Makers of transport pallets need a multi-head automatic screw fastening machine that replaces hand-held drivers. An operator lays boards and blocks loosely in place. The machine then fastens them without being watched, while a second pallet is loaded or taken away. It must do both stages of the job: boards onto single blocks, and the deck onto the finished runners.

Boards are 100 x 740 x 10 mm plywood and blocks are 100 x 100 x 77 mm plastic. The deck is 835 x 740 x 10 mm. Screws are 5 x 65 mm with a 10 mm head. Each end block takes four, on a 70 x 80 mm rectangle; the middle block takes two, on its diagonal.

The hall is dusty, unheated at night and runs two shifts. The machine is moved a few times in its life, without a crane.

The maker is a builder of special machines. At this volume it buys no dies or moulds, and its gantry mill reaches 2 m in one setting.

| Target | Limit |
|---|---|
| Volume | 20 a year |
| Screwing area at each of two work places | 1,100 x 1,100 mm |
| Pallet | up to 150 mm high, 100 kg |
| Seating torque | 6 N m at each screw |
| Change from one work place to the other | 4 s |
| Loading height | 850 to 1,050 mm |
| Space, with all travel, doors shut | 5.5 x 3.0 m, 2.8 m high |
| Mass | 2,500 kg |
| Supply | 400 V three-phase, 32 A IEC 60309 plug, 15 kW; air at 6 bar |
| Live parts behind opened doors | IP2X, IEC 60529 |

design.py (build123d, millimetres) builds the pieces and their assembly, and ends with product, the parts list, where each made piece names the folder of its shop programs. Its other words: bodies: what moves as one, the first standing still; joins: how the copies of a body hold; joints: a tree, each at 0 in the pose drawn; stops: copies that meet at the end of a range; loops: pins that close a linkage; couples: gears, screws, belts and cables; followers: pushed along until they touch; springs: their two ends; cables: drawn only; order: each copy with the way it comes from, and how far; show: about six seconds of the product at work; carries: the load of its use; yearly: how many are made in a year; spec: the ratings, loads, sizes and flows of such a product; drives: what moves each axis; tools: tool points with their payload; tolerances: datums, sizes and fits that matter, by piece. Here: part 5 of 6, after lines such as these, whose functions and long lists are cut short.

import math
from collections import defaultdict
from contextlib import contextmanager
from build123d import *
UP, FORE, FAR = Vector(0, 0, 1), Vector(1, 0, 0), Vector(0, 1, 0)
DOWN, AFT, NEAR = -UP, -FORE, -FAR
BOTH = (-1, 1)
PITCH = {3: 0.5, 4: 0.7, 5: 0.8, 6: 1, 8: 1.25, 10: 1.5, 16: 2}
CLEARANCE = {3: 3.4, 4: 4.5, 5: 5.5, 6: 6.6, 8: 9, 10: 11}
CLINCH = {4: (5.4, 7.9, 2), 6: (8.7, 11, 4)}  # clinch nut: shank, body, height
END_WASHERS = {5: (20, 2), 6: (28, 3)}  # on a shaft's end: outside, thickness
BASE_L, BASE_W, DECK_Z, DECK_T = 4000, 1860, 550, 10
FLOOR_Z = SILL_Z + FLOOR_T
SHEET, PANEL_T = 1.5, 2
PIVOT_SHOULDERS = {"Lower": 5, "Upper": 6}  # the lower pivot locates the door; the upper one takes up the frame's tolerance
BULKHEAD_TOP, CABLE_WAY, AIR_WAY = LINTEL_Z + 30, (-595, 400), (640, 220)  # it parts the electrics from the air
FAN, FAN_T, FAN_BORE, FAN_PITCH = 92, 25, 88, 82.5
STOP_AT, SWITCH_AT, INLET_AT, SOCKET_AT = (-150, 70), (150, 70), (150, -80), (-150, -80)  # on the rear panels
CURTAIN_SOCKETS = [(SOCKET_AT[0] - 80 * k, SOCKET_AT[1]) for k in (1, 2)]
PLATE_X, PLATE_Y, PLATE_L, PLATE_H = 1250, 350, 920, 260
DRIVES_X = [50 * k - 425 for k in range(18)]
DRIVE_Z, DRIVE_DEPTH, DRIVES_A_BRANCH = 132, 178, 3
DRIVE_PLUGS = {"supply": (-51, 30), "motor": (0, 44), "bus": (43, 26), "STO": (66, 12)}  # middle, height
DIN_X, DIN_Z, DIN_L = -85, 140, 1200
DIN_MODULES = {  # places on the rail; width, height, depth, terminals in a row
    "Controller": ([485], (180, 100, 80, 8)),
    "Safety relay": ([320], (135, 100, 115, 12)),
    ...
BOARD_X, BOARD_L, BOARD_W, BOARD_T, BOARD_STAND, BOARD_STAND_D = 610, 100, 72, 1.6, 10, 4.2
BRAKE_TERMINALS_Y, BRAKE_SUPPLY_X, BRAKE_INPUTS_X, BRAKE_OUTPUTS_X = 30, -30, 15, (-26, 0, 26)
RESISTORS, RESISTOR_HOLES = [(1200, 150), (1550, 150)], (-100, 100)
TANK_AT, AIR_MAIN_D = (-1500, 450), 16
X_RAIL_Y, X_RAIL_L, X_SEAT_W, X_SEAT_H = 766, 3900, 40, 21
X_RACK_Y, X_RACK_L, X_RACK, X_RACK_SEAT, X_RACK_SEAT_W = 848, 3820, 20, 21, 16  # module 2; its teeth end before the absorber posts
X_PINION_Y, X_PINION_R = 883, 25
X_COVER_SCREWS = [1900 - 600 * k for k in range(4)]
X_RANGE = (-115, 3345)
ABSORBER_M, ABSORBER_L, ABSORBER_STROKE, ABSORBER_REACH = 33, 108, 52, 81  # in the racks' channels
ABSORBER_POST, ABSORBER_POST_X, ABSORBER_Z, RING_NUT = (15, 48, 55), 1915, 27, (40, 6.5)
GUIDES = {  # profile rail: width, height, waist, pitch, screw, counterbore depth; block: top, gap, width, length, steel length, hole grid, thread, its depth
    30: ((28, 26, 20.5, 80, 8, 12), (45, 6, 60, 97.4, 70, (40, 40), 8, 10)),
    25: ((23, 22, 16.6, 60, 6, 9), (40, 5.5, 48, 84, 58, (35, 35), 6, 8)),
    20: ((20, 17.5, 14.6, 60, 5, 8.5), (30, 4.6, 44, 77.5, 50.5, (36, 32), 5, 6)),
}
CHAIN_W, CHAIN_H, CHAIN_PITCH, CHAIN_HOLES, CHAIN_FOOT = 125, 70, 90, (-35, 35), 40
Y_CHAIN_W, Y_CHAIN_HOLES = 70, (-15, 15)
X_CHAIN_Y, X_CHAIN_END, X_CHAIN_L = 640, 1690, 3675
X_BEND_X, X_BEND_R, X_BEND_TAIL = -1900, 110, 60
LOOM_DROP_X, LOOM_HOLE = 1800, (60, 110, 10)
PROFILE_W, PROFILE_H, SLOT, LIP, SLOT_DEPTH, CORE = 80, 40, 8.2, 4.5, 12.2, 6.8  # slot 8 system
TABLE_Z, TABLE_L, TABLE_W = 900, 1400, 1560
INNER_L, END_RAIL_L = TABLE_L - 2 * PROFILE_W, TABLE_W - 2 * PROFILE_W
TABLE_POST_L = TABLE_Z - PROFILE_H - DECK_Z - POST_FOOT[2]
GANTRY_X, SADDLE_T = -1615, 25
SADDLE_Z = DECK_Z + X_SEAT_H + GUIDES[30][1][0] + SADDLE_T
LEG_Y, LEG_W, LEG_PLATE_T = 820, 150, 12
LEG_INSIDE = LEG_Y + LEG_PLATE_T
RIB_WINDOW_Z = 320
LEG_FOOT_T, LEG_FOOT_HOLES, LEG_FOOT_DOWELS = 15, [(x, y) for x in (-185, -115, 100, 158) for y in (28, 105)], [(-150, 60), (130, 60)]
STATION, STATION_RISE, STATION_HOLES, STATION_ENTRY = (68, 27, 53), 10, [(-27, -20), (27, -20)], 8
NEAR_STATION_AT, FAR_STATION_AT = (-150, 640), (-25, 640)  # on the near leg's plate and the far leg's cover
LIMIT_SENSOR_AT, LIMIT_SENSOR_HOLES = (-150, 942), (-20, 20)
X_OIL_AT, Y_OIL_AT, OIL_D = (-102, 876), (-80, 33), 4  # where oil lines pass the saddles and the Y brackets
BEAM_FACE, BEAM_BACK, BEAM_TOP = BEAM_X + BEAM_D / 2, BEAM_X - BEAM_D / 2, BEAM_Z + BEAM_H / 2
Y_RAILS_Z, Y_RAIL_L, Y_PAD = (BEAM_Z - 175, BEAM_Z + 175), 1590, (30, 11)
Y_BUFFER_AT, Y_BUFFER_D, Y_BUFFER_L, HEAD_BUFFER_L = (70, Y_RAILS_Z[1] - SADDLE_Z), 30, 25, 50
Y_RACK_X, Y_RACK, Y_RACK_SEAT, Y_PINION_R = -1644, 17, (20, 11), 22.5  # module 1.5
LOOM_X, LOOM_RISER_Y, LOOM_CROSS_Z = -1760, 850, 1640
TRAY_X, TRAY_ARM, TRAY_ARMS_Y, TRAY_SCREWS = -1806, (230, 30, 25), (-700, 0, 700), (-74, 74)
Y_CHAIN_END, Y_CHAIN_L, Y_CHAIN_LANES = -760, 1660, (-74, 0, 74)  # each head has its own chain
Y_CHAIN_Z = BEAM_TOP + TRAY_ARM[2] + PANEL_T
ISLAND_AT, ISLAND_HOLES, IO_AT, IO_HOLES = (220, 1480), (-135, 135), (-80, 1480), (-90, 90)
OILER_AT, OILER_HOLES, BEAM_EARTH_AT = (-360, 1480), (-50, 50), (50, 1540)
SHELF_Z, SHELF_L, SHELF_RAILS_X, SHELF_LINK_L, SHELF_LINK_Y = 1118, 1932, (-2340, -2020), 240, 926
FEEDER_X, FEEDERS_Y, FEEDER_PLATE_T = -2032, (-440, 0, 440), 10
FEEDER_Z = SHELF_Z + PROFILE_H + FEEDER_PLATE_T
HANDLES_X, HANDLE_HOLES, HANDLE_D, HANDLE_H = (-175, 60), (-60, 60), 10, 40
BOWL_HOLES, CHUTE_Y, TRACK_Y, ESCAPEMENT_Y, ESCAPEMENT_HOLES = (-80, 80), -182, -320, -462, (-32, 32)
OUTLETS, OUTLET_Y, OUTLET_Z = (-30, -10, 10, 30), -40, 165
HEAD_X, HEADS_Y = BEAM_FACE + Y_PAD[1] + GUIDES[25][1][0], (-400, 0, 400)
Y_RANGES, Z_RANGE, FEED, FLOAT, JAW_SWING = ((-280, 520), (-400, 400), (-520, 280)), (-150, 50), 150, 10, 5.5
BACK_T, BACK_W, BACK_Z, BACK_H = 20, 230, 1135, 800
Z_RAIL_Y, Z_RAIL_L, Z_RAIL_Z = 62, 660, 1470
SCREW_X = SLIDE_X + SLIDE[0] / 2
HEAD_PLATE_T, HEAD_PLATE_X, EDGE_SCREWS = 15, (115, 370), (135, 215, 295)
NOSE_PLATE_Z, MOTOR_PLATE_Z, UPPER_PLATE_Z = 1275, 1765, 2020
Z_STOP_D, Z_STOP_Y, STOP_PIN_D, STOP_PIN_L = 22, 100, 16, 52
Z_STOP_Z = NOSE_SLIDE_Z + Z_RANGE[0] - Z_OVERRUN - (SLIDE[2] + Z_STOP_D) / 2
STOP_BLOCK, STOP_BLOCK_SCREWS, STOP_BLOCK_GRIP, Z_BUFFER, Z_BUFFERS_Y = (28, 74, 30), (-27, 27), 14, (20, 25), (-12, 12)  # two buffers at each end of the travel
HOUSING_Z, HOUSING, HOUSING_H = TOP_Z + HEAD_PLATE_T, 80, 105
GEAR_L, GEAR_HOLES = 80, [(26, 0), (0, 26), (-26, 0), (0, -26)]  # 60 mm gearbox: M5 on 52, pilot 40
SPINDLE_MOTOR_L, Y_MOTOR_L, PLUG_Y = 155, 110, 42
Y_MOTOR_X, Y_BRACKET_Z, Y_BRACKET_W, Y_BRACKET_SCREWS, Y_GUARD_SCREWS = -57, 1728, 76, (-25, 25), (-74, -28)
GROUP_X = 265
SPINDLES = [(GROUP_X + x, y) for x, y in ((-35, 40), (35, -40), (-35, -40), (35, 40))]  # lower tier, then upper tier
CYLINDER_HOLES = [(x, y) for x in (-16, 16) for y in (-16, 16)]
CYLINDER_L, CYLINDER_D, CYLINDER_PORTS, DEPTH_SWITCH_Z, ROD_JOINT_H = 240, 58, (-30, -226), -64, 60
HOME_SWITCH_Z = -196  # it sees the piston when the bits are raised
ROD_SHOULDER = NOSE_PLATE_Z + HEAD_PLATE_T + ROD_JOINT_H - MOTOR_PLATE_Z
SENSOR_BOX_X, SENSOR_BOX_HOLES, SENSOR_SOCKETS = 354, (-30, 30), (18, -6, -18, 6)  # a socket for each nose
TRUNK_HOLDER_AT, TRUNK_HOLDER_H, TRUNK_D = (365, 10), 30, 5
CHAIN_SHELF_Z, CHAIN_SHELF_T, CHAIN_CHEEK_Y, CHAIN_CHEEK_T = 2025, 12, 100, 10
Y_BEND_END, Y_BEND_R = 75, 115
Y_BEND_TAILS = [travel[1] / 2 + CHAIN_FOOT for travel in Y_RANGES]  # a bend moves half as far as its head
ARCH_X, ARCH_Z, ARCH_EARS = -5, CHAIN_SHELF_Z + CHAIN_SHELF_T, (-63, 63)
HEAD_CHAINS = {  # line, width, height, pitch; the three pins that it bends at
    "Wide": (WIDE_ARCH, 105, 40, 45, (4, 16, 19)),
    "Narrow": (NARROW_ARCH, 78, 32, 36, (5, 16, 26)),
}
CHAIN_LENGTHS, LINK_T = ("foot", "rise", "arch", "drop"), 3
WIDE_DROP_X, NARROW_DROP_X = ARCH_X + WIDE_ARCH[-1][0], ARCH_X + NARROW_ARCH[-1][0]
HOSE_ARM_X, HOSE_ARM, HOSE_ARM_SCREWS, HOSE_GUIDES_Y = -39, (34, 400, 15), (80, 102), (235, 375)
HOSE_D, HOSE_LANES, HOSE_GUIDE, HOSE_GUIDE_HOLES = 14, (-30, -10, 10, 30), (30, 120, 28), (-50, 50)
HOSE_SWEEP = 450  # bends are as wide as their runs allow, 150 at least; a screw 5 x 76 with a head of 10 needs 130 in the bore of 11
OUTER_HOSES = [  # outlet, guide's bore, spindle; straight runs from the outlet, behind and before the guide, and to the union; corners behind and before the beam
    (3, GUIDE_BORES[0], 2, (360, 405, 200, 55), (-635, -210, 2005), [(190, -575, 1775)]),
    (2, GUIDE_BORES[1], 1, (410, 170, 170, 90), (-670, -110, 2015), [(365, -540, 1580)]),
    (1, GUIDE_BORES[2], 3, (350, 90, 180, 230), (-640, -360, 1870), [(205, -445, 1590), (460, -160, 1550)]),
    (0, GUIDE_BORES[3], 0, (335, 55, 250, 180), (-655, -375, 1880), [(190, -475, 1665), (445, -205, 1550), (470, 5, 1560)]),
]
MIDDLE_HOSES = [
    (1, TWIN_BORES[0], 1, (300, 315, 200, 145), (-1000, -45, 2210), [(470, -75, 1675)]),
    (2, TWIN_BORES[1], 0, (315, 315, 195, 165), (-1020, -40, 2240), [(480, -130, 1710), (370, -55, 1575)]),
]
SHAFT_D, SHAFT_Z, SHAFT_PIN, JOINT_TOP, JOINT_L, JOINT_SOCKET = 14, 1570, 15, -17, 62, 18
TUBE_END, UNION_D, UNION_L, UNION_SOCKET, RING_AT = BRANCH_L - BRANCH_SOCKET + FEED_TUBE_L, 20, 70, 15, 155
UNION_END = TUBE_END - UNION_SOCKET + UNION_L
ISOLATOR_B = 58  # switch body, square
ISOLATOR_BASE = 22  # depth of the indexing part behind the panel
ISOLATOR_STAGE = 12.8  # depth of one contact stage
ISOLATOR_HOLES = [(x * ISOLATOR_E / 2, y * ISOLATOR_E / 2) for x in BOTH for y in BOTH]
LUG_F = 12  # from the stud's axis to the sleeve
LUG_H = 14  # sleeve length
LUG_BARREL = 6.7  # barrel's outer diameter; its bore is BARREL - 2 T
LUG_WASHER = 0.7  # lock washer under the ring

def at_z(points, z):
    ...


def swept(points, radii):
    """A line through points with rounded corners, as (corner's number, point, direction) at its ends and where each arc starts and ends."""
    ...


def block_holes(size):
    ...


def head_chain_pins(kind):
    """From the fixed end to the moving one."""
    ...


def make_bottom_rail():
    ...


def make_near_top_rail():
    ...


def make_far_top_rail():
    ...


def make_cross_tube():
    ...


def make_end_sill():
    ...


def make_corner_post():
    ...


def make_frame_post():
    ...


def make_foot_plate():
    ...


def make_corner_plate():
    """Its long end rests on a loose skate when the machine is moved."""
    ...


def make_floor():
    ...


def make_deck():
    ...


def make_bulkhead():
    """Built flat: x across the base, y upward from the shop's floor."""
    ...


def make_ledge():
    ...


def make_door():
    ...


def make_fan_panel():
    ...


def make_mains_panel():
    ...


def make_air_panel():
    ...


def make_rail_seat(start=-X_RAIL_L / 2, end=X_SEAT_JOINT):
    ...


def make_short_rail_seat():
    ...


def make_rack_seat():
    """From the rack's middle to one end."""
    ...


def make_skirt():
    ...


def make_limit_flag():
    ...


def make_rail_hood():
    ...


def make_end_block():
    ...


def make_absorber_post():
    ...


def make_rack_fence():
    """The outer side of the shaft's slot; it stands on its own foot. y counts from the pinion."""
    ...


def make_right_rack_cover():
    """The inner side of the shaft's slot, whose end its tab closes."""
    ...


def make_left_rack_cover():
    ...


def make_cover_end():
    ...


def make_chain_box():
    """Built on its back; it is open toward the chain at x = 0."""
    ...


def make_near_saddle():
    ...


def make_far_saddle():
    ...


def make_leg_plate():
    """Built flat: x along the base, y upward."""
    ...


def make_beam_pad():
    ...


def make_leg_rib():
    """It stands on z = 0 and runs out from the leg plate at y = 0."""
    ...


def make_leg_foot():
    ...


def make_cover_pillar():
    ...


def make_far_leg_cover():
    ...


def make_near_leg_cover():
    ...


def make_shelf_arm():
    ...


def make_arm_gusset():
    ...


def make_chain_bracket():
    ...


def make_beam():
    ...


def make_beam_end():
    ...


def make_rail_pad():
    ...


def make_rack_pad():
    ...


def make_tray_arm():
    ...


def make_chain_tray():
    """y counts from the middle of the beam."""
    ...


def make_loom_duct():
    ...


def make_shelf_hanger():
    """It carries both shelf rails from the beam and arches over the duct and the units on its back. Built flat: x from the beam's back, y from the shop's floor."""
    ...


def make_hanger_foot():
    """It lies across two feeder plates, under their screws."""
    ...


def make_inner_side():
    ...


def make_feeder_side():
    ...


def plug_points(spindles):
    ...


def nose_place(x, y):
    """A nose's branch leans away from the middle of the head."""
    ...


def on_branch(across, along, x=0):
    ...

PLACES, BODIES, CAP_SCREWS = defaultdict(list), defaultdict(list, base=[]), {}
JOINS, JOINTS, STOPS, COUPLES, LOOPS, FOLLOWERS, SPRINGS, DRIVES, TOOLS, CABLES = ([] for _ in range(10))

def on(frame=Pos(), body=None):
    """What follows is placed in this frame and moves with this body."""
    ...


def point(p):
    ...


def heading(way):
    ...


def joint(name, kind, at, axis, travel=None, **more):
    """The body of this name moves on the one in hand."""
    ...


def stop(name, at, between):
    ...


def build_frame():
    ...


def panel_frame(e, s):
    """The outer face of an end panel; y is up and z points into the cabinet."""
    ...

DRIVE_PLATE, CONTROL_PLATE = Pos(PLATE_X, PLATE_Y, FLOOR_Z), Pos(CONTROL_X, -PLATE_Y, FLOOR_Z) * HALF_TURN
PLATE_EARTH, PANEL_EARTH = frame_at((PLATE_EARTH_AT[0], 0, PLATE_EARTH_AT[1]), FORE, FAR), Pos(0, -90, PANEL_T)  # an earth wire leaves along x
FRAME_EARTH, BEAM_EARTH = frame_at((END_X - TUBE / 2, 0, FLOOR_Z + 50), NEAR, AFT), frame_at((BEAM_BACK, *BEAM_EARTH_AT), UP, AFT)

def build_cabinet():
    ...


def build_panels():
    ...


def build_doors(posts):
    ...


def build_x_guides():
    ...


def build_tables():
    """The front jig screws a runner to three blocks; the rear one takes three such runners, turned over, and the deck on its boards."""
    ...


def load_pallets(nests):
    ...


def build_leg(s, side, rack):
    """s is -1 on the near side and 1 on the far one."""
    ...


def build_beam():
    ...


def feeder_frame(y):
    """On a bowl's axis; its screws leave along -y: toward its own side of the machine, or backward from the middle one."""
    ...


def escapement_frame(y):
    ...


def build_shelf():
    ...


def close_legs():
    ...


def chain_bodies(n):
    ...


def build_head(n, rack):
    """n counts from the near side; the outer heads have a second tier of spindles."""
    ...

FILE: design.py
def build_machine():
    posts = build_frame()
    build_cabinet()
    build_doors(posts)
    build_panels()
    racks, buffers = build_x_guides()
    joint("X", "slide", (GANTRY_X, 0, SADDLE_Z), FORE, X_RANGE)
    for s, side, rack in zip(BOTH, ("Near", "Far"), racks):
        saddle, motor = build_leg(s, side, rack)
    DRIVES.append({"joint": "X", "by": motor, "rated": 1800, "peak": 5400, "speed": 785, "brake": False})
    for e, end in zip(BOTH, X_RANGE):
        stop("X", end, saddle + buffers[e])
    nests = build_tables()
    load_pallets(nests)
    with on(body="X"):
        rack, buffers = build_beam()
        heads = []
        for k, y in enumerate(HEADS_Y):
            with on(Pos(HEAD_X, y)):
                heads.append(build_head(k + 1, rack))
        build_shelf()
        close_legs()
    for side, n in enumerate((1, 3)):  # an outer head ends at its leg's buffer and at the middle head's
        back, between = heads[n - 1][0], heads[1][1][side]
        stop(f"Y{n}", Y_RANGES[n - 1][side], [back, buffers[side]])
        stop(f"Y{n}", Y_RANGES[n - 1][1 - side], [back, between])
        stop("Y2", Y_RANGES[1][side], [back, between])


build_machine()


# ---------------------------------------------------------------- cables and hoses; a route is a list of corners (body, point, radius)

BLACK, GREY, AIR, EARTH = "black rubber", "grey plastic", "#26262a plastic", "green plastic"
LAYER, LOOM_TURN_Y, EARTH_D = 11, Y_CHAIN_END - 60, 6


def via(body, radius, *points, frame=Pos()):
    return [(body, (frame * Pos(Vector(p))).position, radius) for p in points]


def cable(d, route, finish=BLACK):
    marks = swept([corner[1] for corner in route], [corner[2] for corner in route])
    CABLES.append({"d": d, "finish": finish, "through": [[route[k][0], point(p), heading(way)] for k, p, way in marks]})


def beside(route, offset):
    """The route of a neighbour in a flat loom, which starts offset from it."""
    ways = [(b[1] - a[1]).normalized() for a, b in zip(route, route[1:])]
    offset, moved = Vector(offset), []
    for (body, p, radius), u, v in zip(route, ways[:1] + ways, ways + ways[-1:]):
        slid, inward = offset - u * (offset.dot(u + v) / u.dot(u + v)), v - u * u.dot(v)
        moved.append((body, p + slid, radius - offset.dot(inward) / max(inward.length, 1e-9)))
        offset = slid - v * slid.dot(v)
    return moved


def loom(lane, layer):
    """From under the deck through the X chain, the far leg and the duct, to where it turns up to the Y chains."""
    low = DECK_Z + CHAIN_H / 2
    high = low + 2 * X_BEND_R
    route = (via("X", 45, (LOOM_X, LOOM_TURN_Y, LOOM_CROSS_Z), (LOOM_X, LOOM_RISER_Y, LOOM_CROSS_Z))
             + via("X", 37, (LOOM_X, LOOM_RISER_Y, high)) + via("X", 80, (LOOM_X, X_CHAIN_Y, high))
             + via("X", X_BEND_R, *[(X_BEND_X - X_BEND_R, X_CHAIN_Y, z) for z in (high, low)])
             + via("base", 37, *[(LOOM_DROP_X, X_CHAIN_Y, z) for z in (low, FLOOR_Z + DRIVE_Z)], (PLATE_X, X_CHAIN_Y, FLOOR_Z + DRIVE_Z)))
    return beside(route, (lane, 0, -layer))[-2::-1]


def earth_wire(frame, body="base"):
    x, z = LUG_F + LUG_H, 1 + LUG_WASHER + LUG_BARREL / 2
    return via(body, 20, (x, 0, z), (x + 25, 0, z), (x + 35, 0, 45), frame=frame)


def drive_plug(k, z):
    return Vector(PLATE_X + DRIVES_X[k], PLATE_Y + DRIVE_DEPTH, FLOOR_Z + DRIVE_Z + z)


def terminal(piece, pole, row, reach, copy=0, radius=20):
    """A module's terminal, and the corner that lies reach in front of the control plate."""
    places, (width, height, depth, poles) = DIN_MODULES[piece]
    x, z = DIN_X + places[copy] + width * ((pole + 0.5) / poles - 0.5), DIN_Z + row * (height / 2 - 9)
    return via("base", radius, (x, depth - 18, z), (x, reach, z), frame=CONTROL_PLATE)


def board_terminal(x, row, reach):
    z = DIN_Z + row * BRAKE_TERMINALS_Y
    return via("base", 20, (BOARD_X + x, BOARD_STAND + BOARD_T, z), (BOARD_X + x, reach, z), frame=CONTROL_PLATE)


def to_loom(source, x, route):
    """From a terminal round the rear end of the control plate."""
    start, first = source[-1][1], route[0][1]
    return source + via("base", 20, (x, start.Y, start.Z), (x, first.Y, first.Z)) + route


def wire_head(n, motors):
    """motors collects (lane, layer, route) of each servo's hybrid cable."""
    carriage, lift, feed, outer = f"Y{n}", f"Z{n}", f"feed {n}", n != 2
    head, layer, x0 = Pos(HEAD_X, HEADS_Y[n - 1]), LAYER * (2 - n), TRAY_X + Y_CHAIN_LANES[n - 1] - HEAD_X
    level, under = Y_CHAIN_Z + CHAIN_H / 2 + 2 * Y_BEND_R, MOTOR_PLATE_Z - 65
    kind = "Wide" if outer else "Narrow"
    pins, hinges = head_chain_pins(kind), HEAD_CHAINS[kind][-1]

    def here(body, radius, *points):
        return via(body, radius, *points, frame=head)

    def to_head(lane):
        """In three rows through the head's Y chain."""
        across, row = x0 + (lane / 2 if abs(lane) > 5 else 0), {0: -5, 5: 10}.get(lane % 20, 5)
        heights = (level - 2 * Y_BEND_R + row, level - row)
        bend = here(carriage, Y_BEND_R - row, *[(across, Y_BEND_END + Y_BEND_TAILS[n - 1] + Y_BEND_R - row, z) for z in heights])
        return via("X", 45, (HEAD_X + across, LOOM_TURN_Y, heights[0])) + bend + here(carriage, 26, (across, lane, heights[1]))

    def over(lane, drop_z):
        """On side by side through the head's own chain, and down to drop_z."""
        route = to_head(lane) + here(carriage, 30, (ARCH_X, lane, level))
        for k, pin in enumerate(pins[1:-1], 1):
            if k not in hinges:
                route += here(chain_bodies(n)[sum(k > hinge for hinge in hinges)], 80, (ARCH_X + pin.X, lane, ARCH_Z + pin.Y))
        if outer and drop_z < MOTOR_PLATE_Z:
            route += here(feed, 100, (WIDE_DROP_X, lane, UPPER_PLATE_Z - 90), (NARROW_DROP_X, lane, MOTOR_PLATE_Z + 60))
        return route + here(feed, 26, (NARROW_DROP_X if drop_z < MOTOR_PLATE_Z else WIDE_DROP_X, lane, drop_z))

    plug_z = Y_BRACKET_Z + HEAD_PLATE_T + GEAR_L + Y_MOTOR_L - 18
    motors.append((-40, layer, to_head(-40) + here(carriage, 26, (-110, -40, level), (-112, -90, plug_z), (Y_MOTOR_X, -90, plug_z), (Y_MOTOR_X, -50, plug_z))))
    plug_z = HOUSING_Z + HOUSING_H + 107
    motors.append((40, layer, to_head(40) + here(carriage, 26, (-90, 40, level), (-90, 40, plug_z - 60), (-50, 100, plug_z), (SCREW_X, 100, plug_z), (SCREW_X, 66, plug_z))))
    plug_z, trunk, source = plug_z + 42, loom(35, layer - LAYER / 2), board_terminal(BRAKE_OUTPUTS_X[n - 1], 1, 90 + 10 * n)
    cable(4, to_loom(source, 330 - 10 * n, trunk) + to_head(47)
          + here(carriage, 26, (-98, 47, level), (-98, 47, plug_z - 60), (-50, 108, plug_z), (SCREW_X, 108, plug_z), (SCREW_X, 41, plug_z)))
    for k, (x, y) in enumerate(plug_points(SPINDLES if outer else SPINDLES[:2])):
        plate_z, lane, wide = (UPPER_PLATE_Z, math.copysign(30, y), 14) if k > 1 else (MOTOR_PLATE_Z, math.copysign(20, y), 0)
        z = plate_z - 65
        round_front = [(333, y + math.copysign(wide, y), z)] if x < GROUP_X else []
        s, plug_z = math.copysign(1, y), plate_z + HEAD_PLATE_T + GEAR_L + SPINDLE_MOTOR_L - 18
        rise = [(x, y, plate_z + 50), (x + 75 * s, 128 * s, plate_z + 95), (x + 70 * s, 132 * s, plug_z - 45), (x, 132 * s, plug_z), (x, 90 * s, plug_z)] if k > 1 else [(x, y, plug_z - 12)]
        motors.append((lane, layer, over(lane, z) + here(feed, 26, *round_front, (x, y, z)) + here(feed, 40, *rise)))

    def from_beam(lane, unit_at):
        y = unit_at[0] - 20 - 2 * layer
        return via("X", 20, (LOOM_X + lane, y, unit_at[1] + 40), (LOOM_X + lane, y, LOOM_CROSS_Z - layer)) + loom(lane, layer)[-1:]

    port_x, box_z = GROUP_X + CYLINDER_D / 2 + 20, NOSE_PLATE_Z + HEAD_PLATE_T + 22
    upper, lower = (MOTOR_PLATE_Z + z for z in CYLINDER_PORTS)
    cable(6, from_beam(0, ISLAND_AT) + over(0, upper) + here(feed, 0, (port_x, 0, upper)), AIR)
    cable(6, from_beam(-10, ISLAND_AT) + over(-10, under - 40) + here(feed, 26, (NARROW_DROP_X, 0, lower), (port_x, 0, lower)), AIR)
    switch_z = MOTOR_PLATE_Z + DEPTH_SWITCH_Z
    cable(3, from_beam(-5, IO_AT) + over(-5, switch_z) + here(feed, 0, (port_x - 13, 0, switch_z)))
    x, z = port_x - 17, switch_z - 40
    cable(3, from_beam(5, IO_AT) + over(5, z) + here(feed, 15, (x, 0, z), (x, 0, MOTOR_PLATE_Z + HOME_SWITCH_Z + 14)))
    (x, y), z, socket_z = TRUNK_HOLDER_AT, MOTOR_PLATE_Z - TRUNK_HOLDER_H, NOSE_PLATE_Z + HEAD_PLATE_T + 7
    loop = here(feed, 50, (x + 75, y, z), (x + 125, y, z - 175)) + here(lift, 50, (x + 85, 0, socket_z), (SENSOR_BOX_X + 19, 0, socket_z))  # both ends point forward, so it bows away from the shafts
    cable(TRUNK_D, from_beam(y, IO_AT) + over(y, z)[:-1] + here(feed, 16, (x - 20, y, z)) + loop, "white plastic")
    for (x, y), socket in zip(SPINDLES if outer else SPINDLES[:2], SENSOR_SOCKETS):
        s = math.copysign(1, y)
        ring = (Pos(0, 0, NOSE_PLATE_Z) * nose_place(x, y) * Pos(on_branch(0, RING_AT + 9))).position
        low, high = socket_z + 8, box_z + 25
        run = [(GROUP_X, ring.Y, ring.Z), (GROUP_X, 86 * s, low), (SENSOR_BOX_X, 86 * s, low), (SENSOR_BOX_X, 60 * s, high)] if x < GROUP_X else [(SENSOR_BOX_X, ring.Y, ring.Z)]
        cable(3, here(lift, 10, ring + FORE * 15, *run, (SENSOR_BOX_X, socket, run[-1][2]), (SENSOR_BOX_X, socket, box_z)))
    (x, y), z = Y_OIL_AT, Y_BRACKET_Z + 60
    oil = via("X", 20, *[(LOOM_X + layer, v, OILER_AT[1] + rise) for v, rise in ((OILER_AT[0], 60), (OILER_AT[0], 95), (LOOM_TURN_Y, 95))]) + loom(-47, layer)[-1:]
    cable(OIL_D, oil + to_head(-47) + here(carriage, 20, (x - 44, -47, level), (x - 44, y, z), (x, y, z), (x, y, BEAM_TOP + Y_RACK_SEAT[1] + Y_RACK + 3)), "clear")  # it drips on the teeth at the pinion


def lay_hoses(n):
    """From the escapement through the guide, in which they slide as the head travels, to the noses."""
    head, mirrored, hoses = Pos(HEAD_X, HEADS_Y[n - 1]), n == 3, MIDDLE_HOSES if n == 2 else OUTER_HOSES
    s, half = -1 if mirrored else 1, HOSE_GUIDE[0] / 2
    for outlet, (y, z), spindle, (leaving, behind, before, entering), rear, front in hoses:
        nose = head * Pos(0, 0, NOSE_PLATE_Z) * nose_place(SPINDLES[spindle][0], s * SPINDLES[spindle][1])
        route = via("X", HOSE_SWEEP, *[(s * OUTLETS[outlet], OUTLET_Y - run, OUTLET_Z) for run in (-UNION_SOCKET, 0, leaving)], frame=escapement_frame(FEEDERS_Y[n - 1]))
        for body, corners in (("X", [rear]), (f"Y{n}", [(HOSE_ARM_X + run, y, z) for run in (-behind, -half, half, before)]), (f"Z{n}", front)):
            route += via(body, HOSE_SWEEP, *[(u, s * v, w) for u, v, w in corners], frame=head)
        cable(HOSE_D, route + via(f"Z{n}", HOSE_SWEEP, *[on_branch(0, UNION_END + run) for run in (entering, 0, -UNION_SOCKET)], frame=nose), "clear")

def wire_gantry():
    motors = []
    for n in range(1, len(HEADS_Y) + 1):
        wire_head(n, motors)
    routes = [(lane, layer, loom(lane, layer) + rest) for lane, layer, rest in motors]
    window, plug_z = SADDLE_Z + LEG_FOOT_T + RIB_WINDOW_Z - 10, SADDLE_Z + 239
    for s in BOTH:
        x, y = LOOM_X + (30 if s > 0 else 39), s * LOOM_RISER_Y
        climb = loom(30, 0)[:-2] if s > 0 else loom(-30, 0)[:-1] + via("X", 50, (LOOM_X - 30, y, LOOM_CROSS_Z), (LOOM_X - 30, y, 1550), (x, y, 1450))
        routes.append((30 * s, 0, climb + via("X", 26, (x, y, window), *[(GANTRY_X - 50, s * X_PINION_Y, z) for z in (window, plug_z)])))
    lane = LOOM_X - 35
    x, z = GANTRY_X + NEAR_STATION_AT[0], SADDLE_Z + NEAR_STATION_AT[1] - STATION_RISE
    near = loom(-35, LAYER / 2)[:-1] + via("X", 20, (lane, -840, LOOM_CROSS_Z - LAYER / 2), (lane, -840, 1420), (x, 30 - LEG_Y, z + 70), (x, 30 - LEG_Y, z), (x, -LEG_INSIDE - 2, z))
    x, z = GANTRY_X + FAR_STATION_AT[0], SADDLE_Z + FAR_STATION_AT[1] - STATION_RISE
    far = loom(-35, -LAYER / 2)[:-2] + via("X", 20, (lane, LOOM_RISER_Y + LAYER / 2, window - 20), (lane, 890, window + 20), (x, 890, window + 20), (x, 930, z), (x, LEG_Y + LEG_W + 2, z))
    for k, route in enumerate((near, far)):
        cable(5, to_loom(terminal("Safety relay", 2 + k, -1, 150 + 8 * k), 280 - 10 * k, route), GREY)
    for k, (_, _, route) in enumerate(sorted(routes, key=lambda r: r[:2])):
        first = route[0][1]
        plug = drive_plug(k, first.Z - FLOOR_Z - DRIVE_Z)
        cable(8, via("base", 26, plug, (plug.X, first.Y, first.Z)) + route)

    def to_beam(lane, y, unit_at, layer=0):
        return loom(lane, layer)[:-1] + via("X", 26, (LOOM_X + lane, unit_at[0] + y, LOOM_CROSS_Z - layer), (LOOM_X + lane, unit_at[0] + y, unit_at[1] + 40))

    air = [(body, p, max(radius, 50)) for body, p, radius in to_beam(0, 60, ISLAND_AT, -12)]
    tank = Vector(*TANK_AT, FLOOR_Z) + Vector(-230, 25, 110)
    cable(AIR_MAIN_D, via("base", 60, tank, (tank.X, AIR_WAY[0], tank.Z), *[(x, *AIR_WAY) for x in (TANK_AT[0], air[0][1].X)]) + air[1:], AIR)
    for lane, y, unit_at, source in ((-10, 95, ISLAND_AT, terminal("Fuse module", 2, -1, 178)), (0, 95, ISLAND_AT, terminal("Controller", 7, -1, 170)), (10, 50, IO_AT, terminal("Terminal row", 11, -1, 186))):
        cable(6, to_loom(source, 240 - lane, to_beam(lane, y, unit_at)), GREY)

    low = ISLAND_AT[1] - 40
    cable(6, via("X", 20, *[(LOOM_X, y, z) for y, z in ((ISLAND_AT[0] - 110, low), (ISLAND_AT[0] - 110, low - 30), (IO_AT[0] + 65, low - 30), (IO_AT[0] + 65, low))]), GREY)
    for k, y in enumerate(FEEDERS_Y):
        start, z = IO_AT[0] + 30 * (k - 1), 1350 + 10 * k
        cable(6, via("X", 20, (LOOM_X, start, low), (LOOM_X, start, z), (LOOM_X, y, z), (LOOM_X, y, FEEDER_Z + 40), (FEEDER_X + 150, y, FEEDER_Z + 40)))
        if y:
            cable(6, via("X", 20, (0, -150, 40), (0, TRACK_Y + 90, 40), frame=feeder_frame(y)))
        for j, (d, finish, start, rise) in enumerate(((8, AIR, ISLAND_AT[0] + 50 + 20 * k, 60), (6, GREY, start, 90))):  # an escapement's air, and its 24 V and bus
            x, z = LOOM_X + 20 + 10 * j, 1350 + 20 * (k == 1)
            port = (escapement_frame(y) * Pos(0, 0, rise)).position + (FORE if y else FAR) * 20
            across = math.copysign(760, y) if y else 175
            rest = [(-1870, across, port.Z), (-1900, port.Y, port.Z)] if y else [(port.X + 40, across, port.Z), (port.X, 90, port.Z)]
            cable(d, via("X", 25, (x, start, low), (x, start, z), (x, across, z), (x, across, port.Z), *rest, port), finish)
    for s in BOTH:
        x, y, z, end = GANTRY_X + LIMIT_SENSOR_AT[0], s * LIMIT_SENSOR_AT[1], 1385, IO_AT[0] + 50 * s
        aft = x - 41  # between the loom and the feeders, clear of their plates' edges
        cable(4, via("X", 20, (x, y, SADDLE_Z - SADDLE_T), (x, y, 880), (aft, s * 876, 980), (aft, s * 876, z), (aft, end, z), (x, end, z), (x, end, low)))
        x, y, z, start, teeth = GANTRY_X + X_OIL_AT[0], s * X_OIL_AT[1], 1400, OILER_AT[0] + 10 * s, DECK_Z + X_RACK_SEAT + X_RACK + 3
        cable(OIL_D, via("X", 13, (x, start, OILER_AT[1] - 60), (x, start, z), (x, y, z), (x, y, teeth), (x, s * (X_PINION_Y - X_PINION_R), teeth)), "clear")  # it drips on the X rack's teeth
    route = loom(15, LAYER / 2)[:-1]
    route += via("X", 20, (LOOM_X + 10, BEAM_EARTH_AT[0], route[-1][1].Z)) + earth_wire(BEAM_EARTH, "X")[::-1]
    cable(EARTH_D, to_loom(terminal("Terminal row", 2, 1, 205), 210, route), EARTH)


def wire_cabinet():
    def rear(s, at, *depths, radius=45):
        return via("base", radius, *[(*at, z) for z in depths], frame=panel_frame(-1, s))

    def isolator(side, depth):
        x, y, z = SWITCH_AT[0] + side * (ISOLATOR_B / 2 - 4.5), SWITCH_AT[1] + ISOLATOR_B / 4, PANEL_T + ISOLATOR_BASE + 1.5 * ISOLATOR_STAGE
        return rear(-1, (x, y), z) + rear(-1, (x + side * 55, y), z, depth)

    def link(d, a, b, finish=BLACK, *between):
        cable(d, a + via("base", 4 * d, *between) + b[::-1], finish)

    def on_tank(x):
        return via("base", 20, *[(TANK_AT[0] + x, TANK_AT[1], z) for z in (FLOOR_Z + 180, 455)])

    link(10, rear(-1, INLET_AT, 30, 150), isolator(1, 150))
    link(EARTH_D, rear(-1, (INLET_AT[0] - 16, INLET_AT[1]), 30, 80, radius=20), earth_wire(panel_frame(-1, -1) * PANEL_EARTH), EARTH)
    cable(AIR_MAIN_D, rear(1, INLET_AT, -30, 70, radius=55) + via("base", 55, *[(TANK_AT[0] - x, TANK_AT[1], FLOOR_Z + 110) for x in (350, 300)]), AIR)
    console = [rear(1, (SOCKET_AT[0] + x, SOCKET_AT[1]), 12, 150) for x in (-8, 0, 8)]
    for k, (d, start, end, finish) in enumerate((
            (10, rear(-1, (INLET_AT[0] + 16, INLET_AT[1] - 12), 30, 300), ("Terminal row", 3, -1), BLACK),  # neutral and earth
            (10, isolator(-1, 300), ("Breaker", 1, 1), BLACK),
            (5, console[0], ("Fuse module", 4, -1), GREY),  # the console's 24 V
            (4, on_tank(-280), ("Safety relay", 4, 1), GREY),  # dump valve
            (4, rear(-1, STOP_AT, 47, 120), ("Safety relay", 0, -1), GREY),
            (4, rear(1, STOP_AT, 47, 120), ("Safety relay", 1, -1), GREY),
            (6, rear(1, CURTAIN_SOCKETS[0], 12, 150), ("Safety relay", 4, -1), GREY),
            (6, rear(1, CURTAIN_SOCKETS[1], 12, 150), ("Safety relay", 5, -1), GREY),
            (5, console[2], ("Safety relay", 6, -1), GREY),  # the console's stop loop and reset
            (4, on_tank(-260), ("Controller", 4, 1), GREY),  # pressure switch
            (8, console[1], ("Controller", 6, 1), GREY))):
        y, z = CABLE_WAY[0] + 8 * (k - 5), CABLE_WAY[1] + 16 * (k % 2) - 8
        link(d, start, terminal(*end, -PLATE_Y - y, radius=40), finish, (-1500, y, z), (150, y, z))
    for a, b, reach, d in (
            (("Breaker", 1, -1), ("Terminal row", 6, -1), 125, 8),  # to the 230 V fuses
            (("Terminal row", 9, -1), ("Power supply", 0, -1), 165, 6),  # line, neutral and earth
            (("Power supply", 1, 1), ("Fuse module", 2, 1), 140, 6),
            (("Fuse module", 0, -1), ("Safety relay", 0, 1), 135, 4),
            (("Fuse module", 1, -1), ("Controller", 0, 1), 142, 4),
            (("Safety relay", 5, 1), ("Controller", 1, 1), 135, 4),
            (("Breaker", 2, -1), ("Contactor", 3, -1), 135, 8)):
        link(d, terminal(*a, reach, radius=25), terminal(*b, reach, radius=25))
    link(8, terminal("Contactor", 3, 1, 125, radius=25), terminal("Contactor", 3, 1, 125, 1, 25))
    for k in (0, 1):  # each contactor's coil, and its mirror contact
        link(4, terminal("Safety relay", 1 + k, 1, 165 + 10 * k), terminal("Contactor", 0, 1, 165 + 10 * k, k))
        link(4, terminal("Safety relay", 7 + k, -1, 194 + 5 * k), terminal("Contactor", 2, -1, 194 + 5 * k, k))
    link(4, terminal("Fuse module", 3, -1, 150), terminal("Contactor", 1, -1, 150, 1))
    link(4, terminal("Contactor", 1, 1, 185, 1), board_terminal(-BRAKE_SUPPLY_X, -1, 185))
    link(5, terminal("Controller", 5, -1, 120), board_terminal(-BRAKE_INPUTS_X, -1, 120), GREY)

    def plug_to_plug(d, plug, drives, finish):
        z, height = DRIVE_PLUGS[plug]
        for k in drives[1:]:
            a, b = drive_plug(k, z - height / 4), drive_plug(k - 1, z + height / 4)
            cable(d, via("base", 25, a, a + FAR * 32, b + FAR * 32, b), finish)

    source = terminal("Contactor", 3, -1, 110, 1, 25)
    for k, first in enumerate(range(0, len(DRIVES_X), DRIVES_A_BRANCH)):
        drives, feed = range(first, first + DRIVES_A_BRANCH), terminal("Drive breaker", 2, -1, 110, -1 - k, 25)
        link(8, source, feed)
        source, branch, plug = feed, terminal("Drive breaker", 1, 1, 110, k, 26), drive_plug(drives[-1], DRIVE_PLUGS["supply"][0])
        out, corner = branch[-1][1], plug + Vector(25, 85, 0)
        link(8, branch, via("base", 26, plug, plug + FAR * 40, corner), BLACK, (out.X, out.Y, 445), (corner.X, corner.Y, 445))
        plug_to_plug(8, "supply", drives, BLACK)
    for name, d, source, x in (("bus", 5, terminal("Controller", 2, 1, 195), 1780), ("STO", 4, terminal("Safety relay", 3, 1, 155), 1770)):
        plug = drive_plug(-1, DRIVE_PLUGS[name][0])
        link(d, source, via("base", 26, plug, plug + FAR * 55), GREY, (x, source[1][1].Y, source[1][1].Z), (x, plug.Y + 55, plug.Z))
        plug_to_plug(d, name, range(len(DRIVES_X)), GREY)
    for (x, y), k in zip(RESISTORS, (4, 13)):  # on the two X drives
        plug = drive_plug(k, 72) + NEAR * 50
        cable(5, via("base", 20, (x, y, FLOOR_Z + 30), (x, y, 460), (plug.X, plug.Y, 460), plug))
    link(EARTH_D, terminal("Terminal row", 0, -1, 70), earth_wire(FRAME_EARTH), EARTH, (1800, -PLATE_Y - 70, 215))
    link(EARTH_D, terminal("Terminal row", 1, -1, 85), earth_wire(DRIVE_PLATE * PLATE_EARTH * Pos(0, 0, -1)), EARTH, (1780, -PLATE_Y - 85, 200), (1780, PLATE_Y + 60, 195))
    for k, s in enumerate(BOTH):
        link(EARTH_D, terminal("Terminal row", k, 1, 105 + 5 * s), earth_wire(panel_frame(1, s) * PANEL_EARTH), EARTH, (1880, -PLATE_Y - 105 - 5 * s, 240))
        lead = via("base", 20, *[(0, 0, PANEL_T + FAN_T + z) for z in (0, 80)], frame=panel_frame(1, s))
        link(4, terminal("Terminal row", 7 + k, 1, 140 + 5 * s), lead, BLACK, (1860 + 8 * s, -PLATE_Y - 140 - 5 * s, 380))


wire_gantry()
wire_cabinet()
for number in range(1, len(HEADS_Y) + 1):
    lay_hoses(number)


# ---------------------------------------------------------------- parts list

STEEL, SHEET_STEEL, ALLOY, SECTION = "mild steel S235", "steel DC01", "aluminium 6061-T6", "aluminium 6063-T6"
PAINT, SILVER, DARK, BRIGHT = "#c9ccc9 paint", "aluminium", "#1c1c1e paint", "stainless steel"


def made(material, finish, *names, **more):
    return {name: {"folder": name.lower().replace(" ", "_"), "material": material, "finish": finish, **more} for name in names}


def bought(text, material, finish, grams, *threads, **more):
    return {"bought": text, "material": material, "finish": finish, "grams": round(grams, 1), **({"threads": sum(threads, [])} if threads else {}), **more}


def male(d, z0, z1, pitch=None):
    return [{"male": True, "d": d, "pitch": pitch or PITCH[d], "from": [0, 0, z0], "to": [0, 0, z1]}]


def female(points, way, d, depth, pitch=None):
    return [{"male": False, "d": d, "pitch": pitch or PITCH[d], "from": list(p), "to": list(Vector(p) + way * depth)} for p in points]


def guide_pieces(axis, size, length, kilonewtons, rail_grams, block_grams):
    top, *_, m, depth = GUIDES[size][1]
    return {f"{axis} rail": bought(f"profile rail {size}, {length} long", "steel", BRIGHT, rail_grams * length / 1000),
            f"{axis} block": bought(f"profile rail carriage {size}, standard, sealed, {kilonewtons} kN", "steel", BRIGHT, block_grams, female(at_z(block_holes(size), top), DOWN, m, depth))}


def gearmotor_pieces(name, text, finish, motor_grams):
    return {f"{name} gearbox": bought(text, "steel", SILVER, 700, female(at_z(GEAR_HOLES, 0), UP, 5, 12)),
            f"{name} motor": bought(text, "steel", finish, motor_grams),
            f"{name} output": bought(text, "steel", BRIGHT, 400, female([(0, 0, -35)], UP, 5, 12.5))}


ORIGIN = [(0, 0, 0)]
STRIPS = (SHELF_LINK_L, TABLE_POST_L, INNER_L, TABLE_L, END_RAIL_L, TABLE_W, SHELF_L - 2 * PROFILE_W)
FOOT, FAN_UNIT = "levelling foot M16 x 100, pad 80, 15 kN", "fan 92 x 25, 230 V 14 W"
X_SERVO = "servo gearmotor 400 V 750 W 3000 rpm 2.39 N m, planetary gearbox 10:1, absolute encoder"
Z_SERVO = "servo motor 400 V 750 W 3000 rpm 2.39 N m, 24 V spring brake, absolute encoder"
X_RACK_SET, Y_RACK_SET = "rack and pinion, module 2, 25 teeth, hardened", "rack and pinion, module 1.5, 30 teeth, hardened"
BALL_SCREW, THRUST_BEARING = "ball screw and nut 20 x 10, thread 795 long, 11 kN", "angular contact ball bearing 7002, 15 x 32 x 9"
CYLINDER, FEEDER = "air cylinder 50 x 150, double acting, with magnet and two reed switches", "vibratory bowl feeder 400, tooled for wood screws 5 x 65, 230 V 200 W"
STOP_STATION, CHAIN = "emergency stop box with rear cable entry, 68 square, mushroom 40, two NC contacts", "cable chain"
ISOLATOR, LUG = "rotary cam switch 32 A, 2 positions 0-1, 3-pole, plate 64 x 64, with terminal covers", "crimp ring terminal M6, red, 10 mm2"
ABSORBER = f"hydraulic shock absorber M33 x 1.5, stroke {ABSORBER_STROKE}, 310 J, spring return"

PIECES = {
    **made(STEEL, PAINT, "Bottom rail", "Near top rail", "Far top rail", "Cross tube", "End sill", "Corner post", "Frame post", "Foot plate", "Corner plate", "Floor", "Deck", "Ledge",
           "Rail seat", "Short rail seat", "Rack seat", "Skirt", "Limit flag", "End block", "Cover end", "Leg plate", "Leg rib", "Leg foot", "Cover pillar", "Shelf arm", "Arm gusset", "Chain bracket",
           "Beam", "Beam end", "Beam pad", "Rail pad", "Rack pad", "Tray arm", "Shelf hanger", "Hanger foot", "Absorber post"),
    **made(STEEL, "blackened steel", "Rack guard"),
    **made(STEEL, "#8d9094 paint", "Near saddle", "Far saddle"),
    **made(SHEET_STEEL, PAINT, "Door", "Fan panel", "Mains panel", "Air panel", "Rail hood", "Left rack cover", "Right rack cover", "Chain box", "Near leg cover", "Far leg cover", "Chain tray",
           "Rack fence", "Bulkhead", "Loom duct", "Feeder side", "Inner side", "Middle feeder hood", "Outer feeder hood", "Pinion guard"),
    **made("galvanised steel DX51D", "zinc steel", "Drive plate", "Control plate", "Screen"),
    **made(SECTION, SILVER, "Table post", "Front inner rail", "Rear inner rail", "End rail", "Side rail", "Cross rail", "Shelf rail", "Shelf link"),
    **made(ALLOY, SILVER, "Post foot", "Nest plate", "End stop", "Corner stop", "Stop cheek", "Corner cheek", "Row fork", "Tie plate", "Middle feeder plate", "Outer feeder plate",
           "Y bracket", "Stop block", "Top plate", "Screw foot", "Motor plate", "Upper plate", "Nose plate", "Tier post", "Chain cheek", "Chain shelf", "Hose arm"),
    **made(ALLOY, SILVER, "Back plate", threads=female([(BACK_T, s * Z_STOP_Y, Z_STOP_Z - BACK_Z) for s in BOTH], AFT, 10, BACK_T)),
    **made(ALLOY, "black anodised aluminium", "Screw housing"),
    **made(ALLOY, "#66676e anodised aluminium", "Slide saddle", "Nose saddle", "Slide cheek"),
    **made("acetal (POM)", "#3a3a40 plastic", "Bump stop", "Hose guide", "Twin guide"),
    **made("steel C45", "zinc steel", "Stop pin", threads=male(10, -3, -19)),
    **made("stainless steel 304", BRIGHT, "Feed tube"),
    **made("hardened shaft steel", "chrome", "Guide rod"),
    **made("steel C45", "nickel", "Short shaft", "Long shaft", "Bit sleeve", "Nose", "Jaw"),
    **made("spring steel", "steel", "Bit spring", "Jaw spring"),
    **made("FR4", "green plastic", "Brake board"),

    "Pallet board": bought("pallet board 100 x 740 x 10", "plywood", "#e9e0d2 paint", 450, prop=True),
    "Pallet deck": bought("pallet deck 835 x 740 x 10", "plywood", "#e9e0d2 paint", 3750, prop=True),
    "Pallet block": bought("pallet block 100 x 100 x 77", "HDPE", "#a9adb3 plastic", 730, prop=True),

    **CAP_SCREWS,
    **{f"Nut M{m}": {"bought": f"ISO4032 M{m}", "finish": "zinc steel"} for m in (4, 6, 16)},
    **{f"Dowel 8x{n}": {"bought": f"ISO2338 8x{n}"} for n in (24, 32)},
    **{f"Clinch nut M{m}": {"bought": f"CLINCH M{m}"} for m in CLINCH},
    "Board standoff": {"bought": "STANDOFF M3x12"},
    "Jaw pin": bought("coiled spring pin ISO 8750 3 x 24", "spring steel", "blackened steel", 0.8),
    "Spring pin 4x24": bought("spring pin ISO 8752 4 x 24", "spring steel", "blackened steel", 1.5),
    "Drive pin": bought("hardened dowel pin ISO 8734 4 m6 x 22", "steel", BRIGHT, 2.1),
    "Drive roller": bought("hardened plain roller 4 x 10 x 3.8", "steel", BRIGHT, 2),
    "Grease band": bought("nitrile rubber sleeve 23.5 x 27 x 30", "rubber", "black rubber", 5),
    **{f"End washer M{m}": bought(f"shaft end washer {CLEARANCE[m]} x {d} x {t}", "steel", "blackened steel", d * d * t / 170) for m, (d, t) in END_WASHERS.items()},
    **{f"Standoff M{m}x{n}": bought(f"hexagon standoff M{m} x {n}, male and female", "steel", "zinc steel", n * m / 12, male(m, 0, -stud), female([(0, 0, n)], DOWN, m, 2 * m))
       for m, n, stud in ((5, 18, 8), (5, 75, 8))},
    "Weld nut": bought("round weld nut M16", STEEL, PAINT, 32, female(ORIGIN, UP, 16, 16)),
    "Jam nut": bought("thin nut M18 x 1.5", "steel", "zinc steel", 26, female(ORIGIN, UP, 18, 9, 1.5)),
    "Earth stud": bought("weld stud M6 x 16, ISO 13918 PT, steel 4.8, copper plated", STEEL, "copper plated steel", 3, male(6, 2, 16)),
    "Lug terminal": bought(LUG, "copper, tinned", "tin", 2.5),
    "Lug sleeve": bought(LUG, "PVC", "red plastic", 0.3),
    "Lock washer": bought("serrated lock washer DIN 6798 A 6.4", "spring steel", "zinc steel", 0.4),
    "Slot nut": bought("T-slot nut M8, slot 8", "steel", "zinc steel", 12.6, female([(0, 0, 1.2)], DOWN, 8, 7.6)),
    "Lock nut": bought("self-locking bearing nut M15 x 1", "steel", "blackened steel", 19, female(ORIGIN, UP, 15, 8, 1)),
    **{f"Panel nut M{m}": bought(f"panel nut M{m} x 1.5", "brass", "nickel", 10, female(ORIGIN, UP, m, 5, 1.5)) for m in (22, 25)},
    **{f"{end} pivot": bought(f"shoulder screw 6 x {n}, M5", "steel", "blackened steel", 5, male(5, -n, -n - 6)) for end, n in PIVOT_SHOULDERS.items()},
    "Door washer": bought("nylon spacer 6.2 x 12 x 3", "PA6", "white plastic", 0.3),

    "Foot stud": bought(FOOT, "steel", "zinc steel", 216, male(16, 39, 139)),
    "Foot pad": bought(FOOT, "PA6", "black plastic", 130),
    "Door pull": bought("snap-in recessed pull 110 x 45 with a finger lip", "ABS", "#5a5f66 plastic", 18),
    "Hood grip": bought("snap-in recessed grip 52 x 42", "ABS", "black plastic", 7),
    "Hood handle": bought("bow handle 10 x 120, M5", "aluminium", "black anodised aluminium", 36, female([(0, y, 0) for y in HANDLE_HOLES], UP, 5, 12)),
    "Door catch": bought("magnetic catch 40 N", "ABS", "white plastic", 25),
    "Fan frame": bought(FAN_UNIT, "aluminium", DARK, 167),
    "Fan rotor": bought(FAN_UNIT, "PBT-GF30", "black plastic", 103),
    "Fan guard": bought("wire finger guard 92", "steel", "chrome", 22),
    "End cap": bought("profile end cap 40 x 80", "PA6", "black plastic", 13),
    **{f"Strip {n}": bought(f"slot cover strip, slot 8, {n} long", "PVC", "black plastic", n / 33, flexible=True) for n in STRIPS},
    **{f"{name} buffer": bought(f"urethane rubber buffer {d} x {n}, 90 Shore A, stud M{m}", "rubber", "black rubber", m + d * d * n / 1100, male(m, 0, -10))
       for name, d, n, m in (("X", 40, 15, 8), ("Y", Y_BUFFER_D, Y_BUFFER_L, 6), ("Head", Y_BUFFER_D, HEAD_BUFFER_L, 6), ("Z", *Z_BUFFER, 6))},
    "Absorber body": bought(ABSORBER, "steel", "blackened steel", 520, male(ABSORBER_M, ABSORBER_REACH, ABSORBER_REACH + ABSORBER_L, 1.5)),
    "Absorber rod": bought(ABSORBER, "steel", "chrome", 120),
    **{f"Absorber {use} nut": bought(f"round {use} nut M33 x 1.5", STEEL, finish, 20, female(ORIGIN, UP, ABSORBER_M, RING_NUT[1], 1.5)) for use, finish in (("weld", PAINT), ("lock", "blackened steel"))},
    "Stop cap": bought("urethane rubber cap 22 x 38 for a pin of 16, 90 Shore A", "rubber", "#c8962e plastic", 9),

    **guide_pieces("X", 30, X_RAIL_L, 38.7, 4470, 880),
    **guide_pieces("Y", 25, Y_RAIL_L, 26.5, 3210, 510),
    **guide_pieces("Z", 20, Z_RAIL_L, 17.8, 2210, 300),
    "X rack": bought(X_RACK_SET, "steel", "blackened steel", 11000, female([(s * x, 0, X_RACK) for x in X_COVER_SCREWS for s in BOTH], DOWN, 5, 10)),
    "X pinion": bought(X_RACK_SET, "steel", "blackened steel", 280, female([(18, 0, 23)], AFT, 5, 6)),
    "Y rack": bought(Y_RACK_SET, "steel", "blackened steel", 3300),
    "Y pinion": bought(Y_RACK_SET, "steel", "blackened steel", 245, female([(15, 0, 20)], AFT, 5, 6)),
    "X gearbox": bought(X_SERVO, "steel", SILVER, 2000),
    "X motor": bought(X_SERVO, "steel", DARK, 2400),
    "X output": bought(X_SERVO, "steel", BRIGHT, 1100, female([(0, 0, -68)], UP, 6, 16)),
    **gearmotor_pieces("Y", "servo gearmotor 400 V 400 W 3000 rpm 1.27 N m, planetary gearbox 10:1, absolute encoder", DARK, 1100),
    **gearmotor_pieces("Spindle", "servo gearmotor 400 V 600 W 3000 rpm 1.91 N m, top speed 6000 rpm, planetary gearbox 4:1 for 1 kN of thrust, encoder", DARK, 1700),
    "Z motor": bought(Z_SERVO, "steel", SILVER, 2100),
    "Z brake": bought(Z_SERVO, "steel", "#4a4a4e paint", 600),
    "Z rotor": bought(Z_SERVO, "steel", BRIGHT, 800),
    "Ball screw": bought(BALL_SCREW, "steel", BRIGHT, 1900, male(15, 17, 32, 1)),
    "Ball nut": bought(BALL_SCREW, "steel", BRIGHT, 350),
    "Coupling": bought("jaw coupling 40 x 55 with clamp hubs, bores 12 and 19, 17 N m", "aluminium", SILVER, 140),
    "Foot bearing outer": {"bought": "BEARING 6002"},
    "Foot bearing inner": {"bought": "BEARING 6002"},
    "Thrust bearing outer": bought(THRUST_BEARING, "steel", BRIGHT, 21),
    "Thrust bearing inner": bought(THRUST_BEARING, "steel", BRIGHT, 10),
    "Thrust shim": bought("shim ring 26 x 32 x 0.5, from a set in steps of 0.025", "steel", BRIGHT, 1),
    "Feed cylinder": bought(CYLINDER, "aluminium", SILVER, 750, female(at_z(CYLINDER_HOLES, 0), DOWN, 8, 16), female([(CYLINDER_D / 2, 0, z) for z in CYLINDER_PORTS], AFT, 13.16, 10, 1.337)),
    "Piston rod": bought(CYLINDER, "steel", "chrome", 650, male(18, ROD_SHOULDER, ROD_SHOULDER - 28, 1.5)),
    "Depth switch": bought(CYLINDER, "PA6", "black plastic", 15),
    "Home switch": bought(CYLINDER, "PA6", "black plastic", 15),
    "Rod joint": bought("floating rod joint M18 x 1.5", "steel", "zinc steel", 400, male(18, 0, -24, 1.5), female([(0, 0, ROD_JOINT_H)], DOWN, 18, 30, 1.5)),
    "Air fitting": bought("push-in fitting G1/4 for 6 tube, with throttle", "brass", "#1f4fc4 plastic", 18, male(13.16, 0, -8, 1.337)),
    "Rod bush": bought("flanged sintered bush 12 x 18 x 20", "sintered bronze", "bronze", 24),
    "Bit bush": bought("flanged sintered bush 6 x 10 x 25", "sintered bronze", "bronze", 10),
    "Depth collar": bought("slit clamp collar 12, with its screw", "steel", BRIGHT, 42),
    "Universal joint": bought("universal joint DIN 808, 14 x 25 x 62, 25 N m", "steel", BRIGHT, 160, female([(-12.5, 0, -JOINT_SOCKET / 2)], FORE, 5, 5.5)),
    "Bit": bought("screwdriver bit PH2, 6 x 227, hexagon 6.35, hardened", "tool steel", BRIGHT, 50),

    "X chain": bought(f"{CHAIN} 70 x 125, R110, lying run", "PA6-GF30", "black plastic", 7700),
    "X chain bend": bought(f"{CHAIN} 70 x 125, R110, bend and moving end", "PA6-GF30", "black plastic", 800, female([(CHAIN_FOOT / 2 - X_BEND_TAIL, y, CHAIN_H + 2 * X_BEND_R) for y in CHAIN_HOLES], DOWN, 6, 10)),
    "Y chain": bought(f"{CHAIN} 70 x 70, R115, lying run", "PA6-GF30", "black plastic", 2900),
    **{f"Y{n} chain bend": bought(f"{CHAIN} 70 x 70, R115, bend and {tail:g} of upper run", "PA6-GF30", "black plastic", 550 + 1.75 * tail,
                                  female([(CHAIN_FOOT / 2 - tail, y, CHAIN_SHELF_Z - Y_CHAIN_Z) for y in Y_CHAIN_HOLES], DOWN, 6, 10)) for n, tail in enumerate(Y_BEND_TAILS, 1)},
    **{f"{kind} chain {length}": bought(f"{CHAIN} {height} x {width}, {len(head_chain_pins(kind)) - 1} links of {pitch}, with end brackets", "PA6-GF30", "black plastic", (last - first) * pitch * width / 120)
       for kind, (_, width, height, pitch, hinges) in HEAD_CHAINS.items() for length, first, last in zip(CHAIN_LENGTHS, (0, *hinges), (*hinges, len(head_chain_pins(kind)) - 1))},
    "Bowl drive": bought(FEEDER, "steel", DARK, 24000, female([(x, 0, 0) for x in BOWL_HOLES], UP, 8, 16)),
    "Bowl": bought(FEEDER, "stainless steel 304", BRIGHT, 7000),
    "Feed track": bought("linear vibratory feeder with a track of 260, 230 V 20 W", "steel", "#3a3a40 paint", 4000),
    **{name: bought(f"screw escapement with a stepper shuttle and {count} outlets, each with its own blow valve and throttle, 24 V 15 W", "aluminium", "#3a3a40 paint", grams)
       for name, count, grams in (("Escapement", "four", 1500), ("Twin escapement", "two", 1400))},
    "Hose union": bought("push-in union for 14 tube, bore 11", "acetal (POM)", "#dcc89a plastic", 19),
    "Ring sensor": bought("clip-on inductive ring sensor 20, 24 V", "PBT-GF30", "#1f4fc4 plastic", 20),
    "Sensor box": bought("sensor distribution box, four M8 sockets and a trunk socket, 24 V", "PBT-GF30", "black plastic", 50),
    "Trunk holder": bought("cable clip for 5 on a standoff 30, stud M4", "steel", "zinc steel", 15, male(4, 0, 8)),
    "Limit sensor": bought("inductive limit sensor, range 8, 24 V", "PBT-GF30", "#4a4a4e plastic", 50),
    "Valve island": bought("valve island, three 5/3 valves with shut centre, each with its own pressure regulator, and three plain outlets, 24 V 12 W", "aluminium", SILVER, 2200),
    "IO box": bought("fieldbus I/O box 24 V with three feeder controllers 230 V", "aluminium", "grey plastic", 1200),
    "Oiler": bought("lubricator 0.5 l with five metered outlets, 24 V 10 W", "PC", "grey plastic", 900),
    "Air tank": bought("air receiver 10 l, 11 bar, with G1/2 filter regulator, dump valve and pressure switch", "steel", "blue paint", 7500),
    "Air inlet": bought("air bulkhead fitting M25 for 16 tube", "brass", "nickel", 120, male(25, 0, -12, 1.5)),
    "Loom grommet": bought("rubber edge grommet 60 x 110 for 10 plate", "rubber", "black rubber", 20),
    "Bulkhead grommet": bought("rubber edge grommet 60 x 110 for 1.5 sheet", "rubber", "black rubber", 10),
    "Mains inlet": bought("mains inlet plug CEE, five poles, 400 V 32 A, flange 75 x 75, with terminal cover", "PA6", "red plastic", 180),
    "Isolator plate": bought(ISOLATOR, "ABS", "yellow plastic", 20),
    "Isolator knob": bought(ISOLATOR, "PA6", "red plastic", 16),
    "Isolator body": bought(ISOLATOR, "PA6", "black plastic", 144, female(at_z(ISOLATOR_HOLES, -PANEL_T), DOWN, 4, 12)),
    "Stop button": bought("emergency stop button 22 mm, 40 mm head, twist release", "PA6", "red plastic", 28, male(22, 0, -13, 1.5)),
    "Stop contacts": bought("clip-on contact block, 2 NC, 24 V 3 A", "PA6", "grey plastic", 28),
    "Station base": bought(STOP_STATION, "ABS", "grey plastic", 71),
    "Station lid": bought(STOP_STATION, "ABS", "yellow plastic", 40),
    "Station button": bought(STOP_STATION, "PA6", "red plastic", 28),
    "Console socket": bought("circular panel socket M23, 19 pins, 24 V 8 A", "brass", "nickel", 70, male(25, 0, -12, 1.5)),
    "Curtain socket": bought("circular panel socket M23, 12 pins, 24 V 8 A", "brass", "nickel", 70, male(25, 0, -12, 1.5)),
    "Servo drive": bought("servo drive 750 W, 400 V three-phase, output 3.5 A rated, 10.5 A peak, with STO", "aluminium", "dark grey plastic", 1000),
    "Braking resistor": bought("braking resistor 100 ohm 200 W with thermal cut-out", "aluminium", SILVER, 450),
    "DIN rail": bought(f"top hat rail 35 x 7.5, {DIN_L} long", "steel", "zinc steel", 400),
    **{name: bought(f"{text}, clip for DIN rail", "PA6", "light grey plastic", grams) for name, text, grams in (
        ("Terminal row", "terminal blocks 10 mm2 with earth terminals and fuses", 450), ("Breaker", "circuit breaker, 3 poles, 400 V C32", 350),
        ("Drive breaker", "circuit breaker, 3 poles, 400 V C16", 350), ("Fuse module", "electronic fuse module 24 V, six channels of 1 to 6 A", 200),
        ("Contactor", "contactor 400 V 32 A with an auxiliary and a mirror contact, coil 24 V", 400), ("Power supply", "power supply 230 V to 24 V 20 A", 1300),
        ("Safety relay", "configurable safety relay, PL e, twelve two-channel inputs, six safe outputs with off delay, 24 V", 650), ("Controller", "motion controller, 32 axes, 24 V 20 W", 800))},
}


def copies(piece, part):
    return [where * part for where in PLACES[piece]]


if __name__ == "__main__":
    assembly = Compound(children=[
        *copies("Bottom rail", make_bottom_rail()),  # Bottom rail
        *copies("Near top rail", make_near_top_rail()),  # Near top rail
        *copies("Far top rail", make_far_top_rail()),  # Far top rail
        *copies("Cross tube", make_cross_tube()),  # Cross tube
        *copies("End sill", make_end_sill()),  # End sill
        *copies("Corner post", make_corner_post()),  # Corner post
        *copies("Frame post", make_frame_post()),  # Frame post
        *copies("Foot plate", make_foot_plate()),  # Foot plate
        *copies("Corner plate", make_corner_plate()),  # Corner plate
        *copies("Floor", make_floor()),  # Floor
        *copies("Deck", make_deck()),  # Deck
        *copies("Ledge", make_ledge()),  # Ledge
        *copies("Rail seat", make_rail_seat()),  # Rail seat
        *copies("Short rail seat", make_short_rail_seat()),  # Short rail seat
        *copies("Rack seat", make_rack_seat()),  # Rack seat
        *copies("Skirt", make_skirt()),  # Skirt
        *copies("Limit flag", make_limit_flag()),  # Limit flag
        *copies("End block", make_end_block()),  # End block
        *copies("Cover end", make_cover_end()),  # Cover end
        *copies("Leg plate", make_leg_plate()),  # Leg plate
        *copies("Leg rib", make_leg_rib()),  # Leg rib
        *copies("Leg foot", make_leg_foot()),  # Leg foot
        *copies("Cover pillar", make_cover_pillar()),  # Cover pillar
        *copies("Shelf arm", make_shelf_arm()),  # Shelf arm
        *copies("Arm gusset", make_arm_gusset()),  # Arm gusset
        *copies("Chain bracket", make_chain_bracket()),  # Chain bracket
        *copies("Beam", make_beam()),  # Beam
        *copies("Beam end", make_beam_end()),  # Beam end
        *copies("Rail pad", make_rail_pad()),  # Rail pad
        *copies("Rack pad", make_rack_pad()),  # Rack pad
        *copies("Tray arm", make_tray_arm()),  # Tray arm
        *copies("Beam pad", make_beam_pad()),  # Beam pad
        *copies("Shelf hanger", make_shelf_hanger()),  # Shelf hanger
        *copies("Hanger foot", make_hanger_foot()),  # Hanger foot
        *copies("Absorber post", make_absorber_post()),  # Absorber post
        *copies("Near saddle", make_near_saddle()),  # Near saddle
        *copies("Far saddle", make_far_saddle()),  # Far saddle
        *copies("Door", make_door()),  # Door
        *copies("Fan panel", make_fan_panel()),  # Fan panel
        *copies("Mains panel", make_mains_panel()),  # Mains panel
        *copies("Air panel", make_air_panel()),  # Air panel
        *copies("Rail hood", make_rail_hood()),  # Rail hood
        *copies("Left rack cover", make_left_rack_cover()),  # Left rack cover
        *copies("Right rack cover", make_right_rack_cover()),  # Right rack cover
        *copies("Chain box", make_chain_box()),  # Chain box
        *copies("Near leg cover", make_near_leg_cover()),  # Near leg cover
        *copies("Far leg cover", make_far_leg_cover()),  # Far leg cover
        *copies("Chain tray", make_chain_tray()),  # Chain tray
        *copies("Loom duct", make_loom_duct()),  # Loom duct
        *copies("Feeder side", make_feeder_side()),  # Feeder side
        *copies("Inner side", make_inner_side()),  # Inner side
        *copies("Rack fence", make_rack_fence()),  # Rack fence

        *copies("Bulkhead", make_bulkhead()),  # Bulkhead
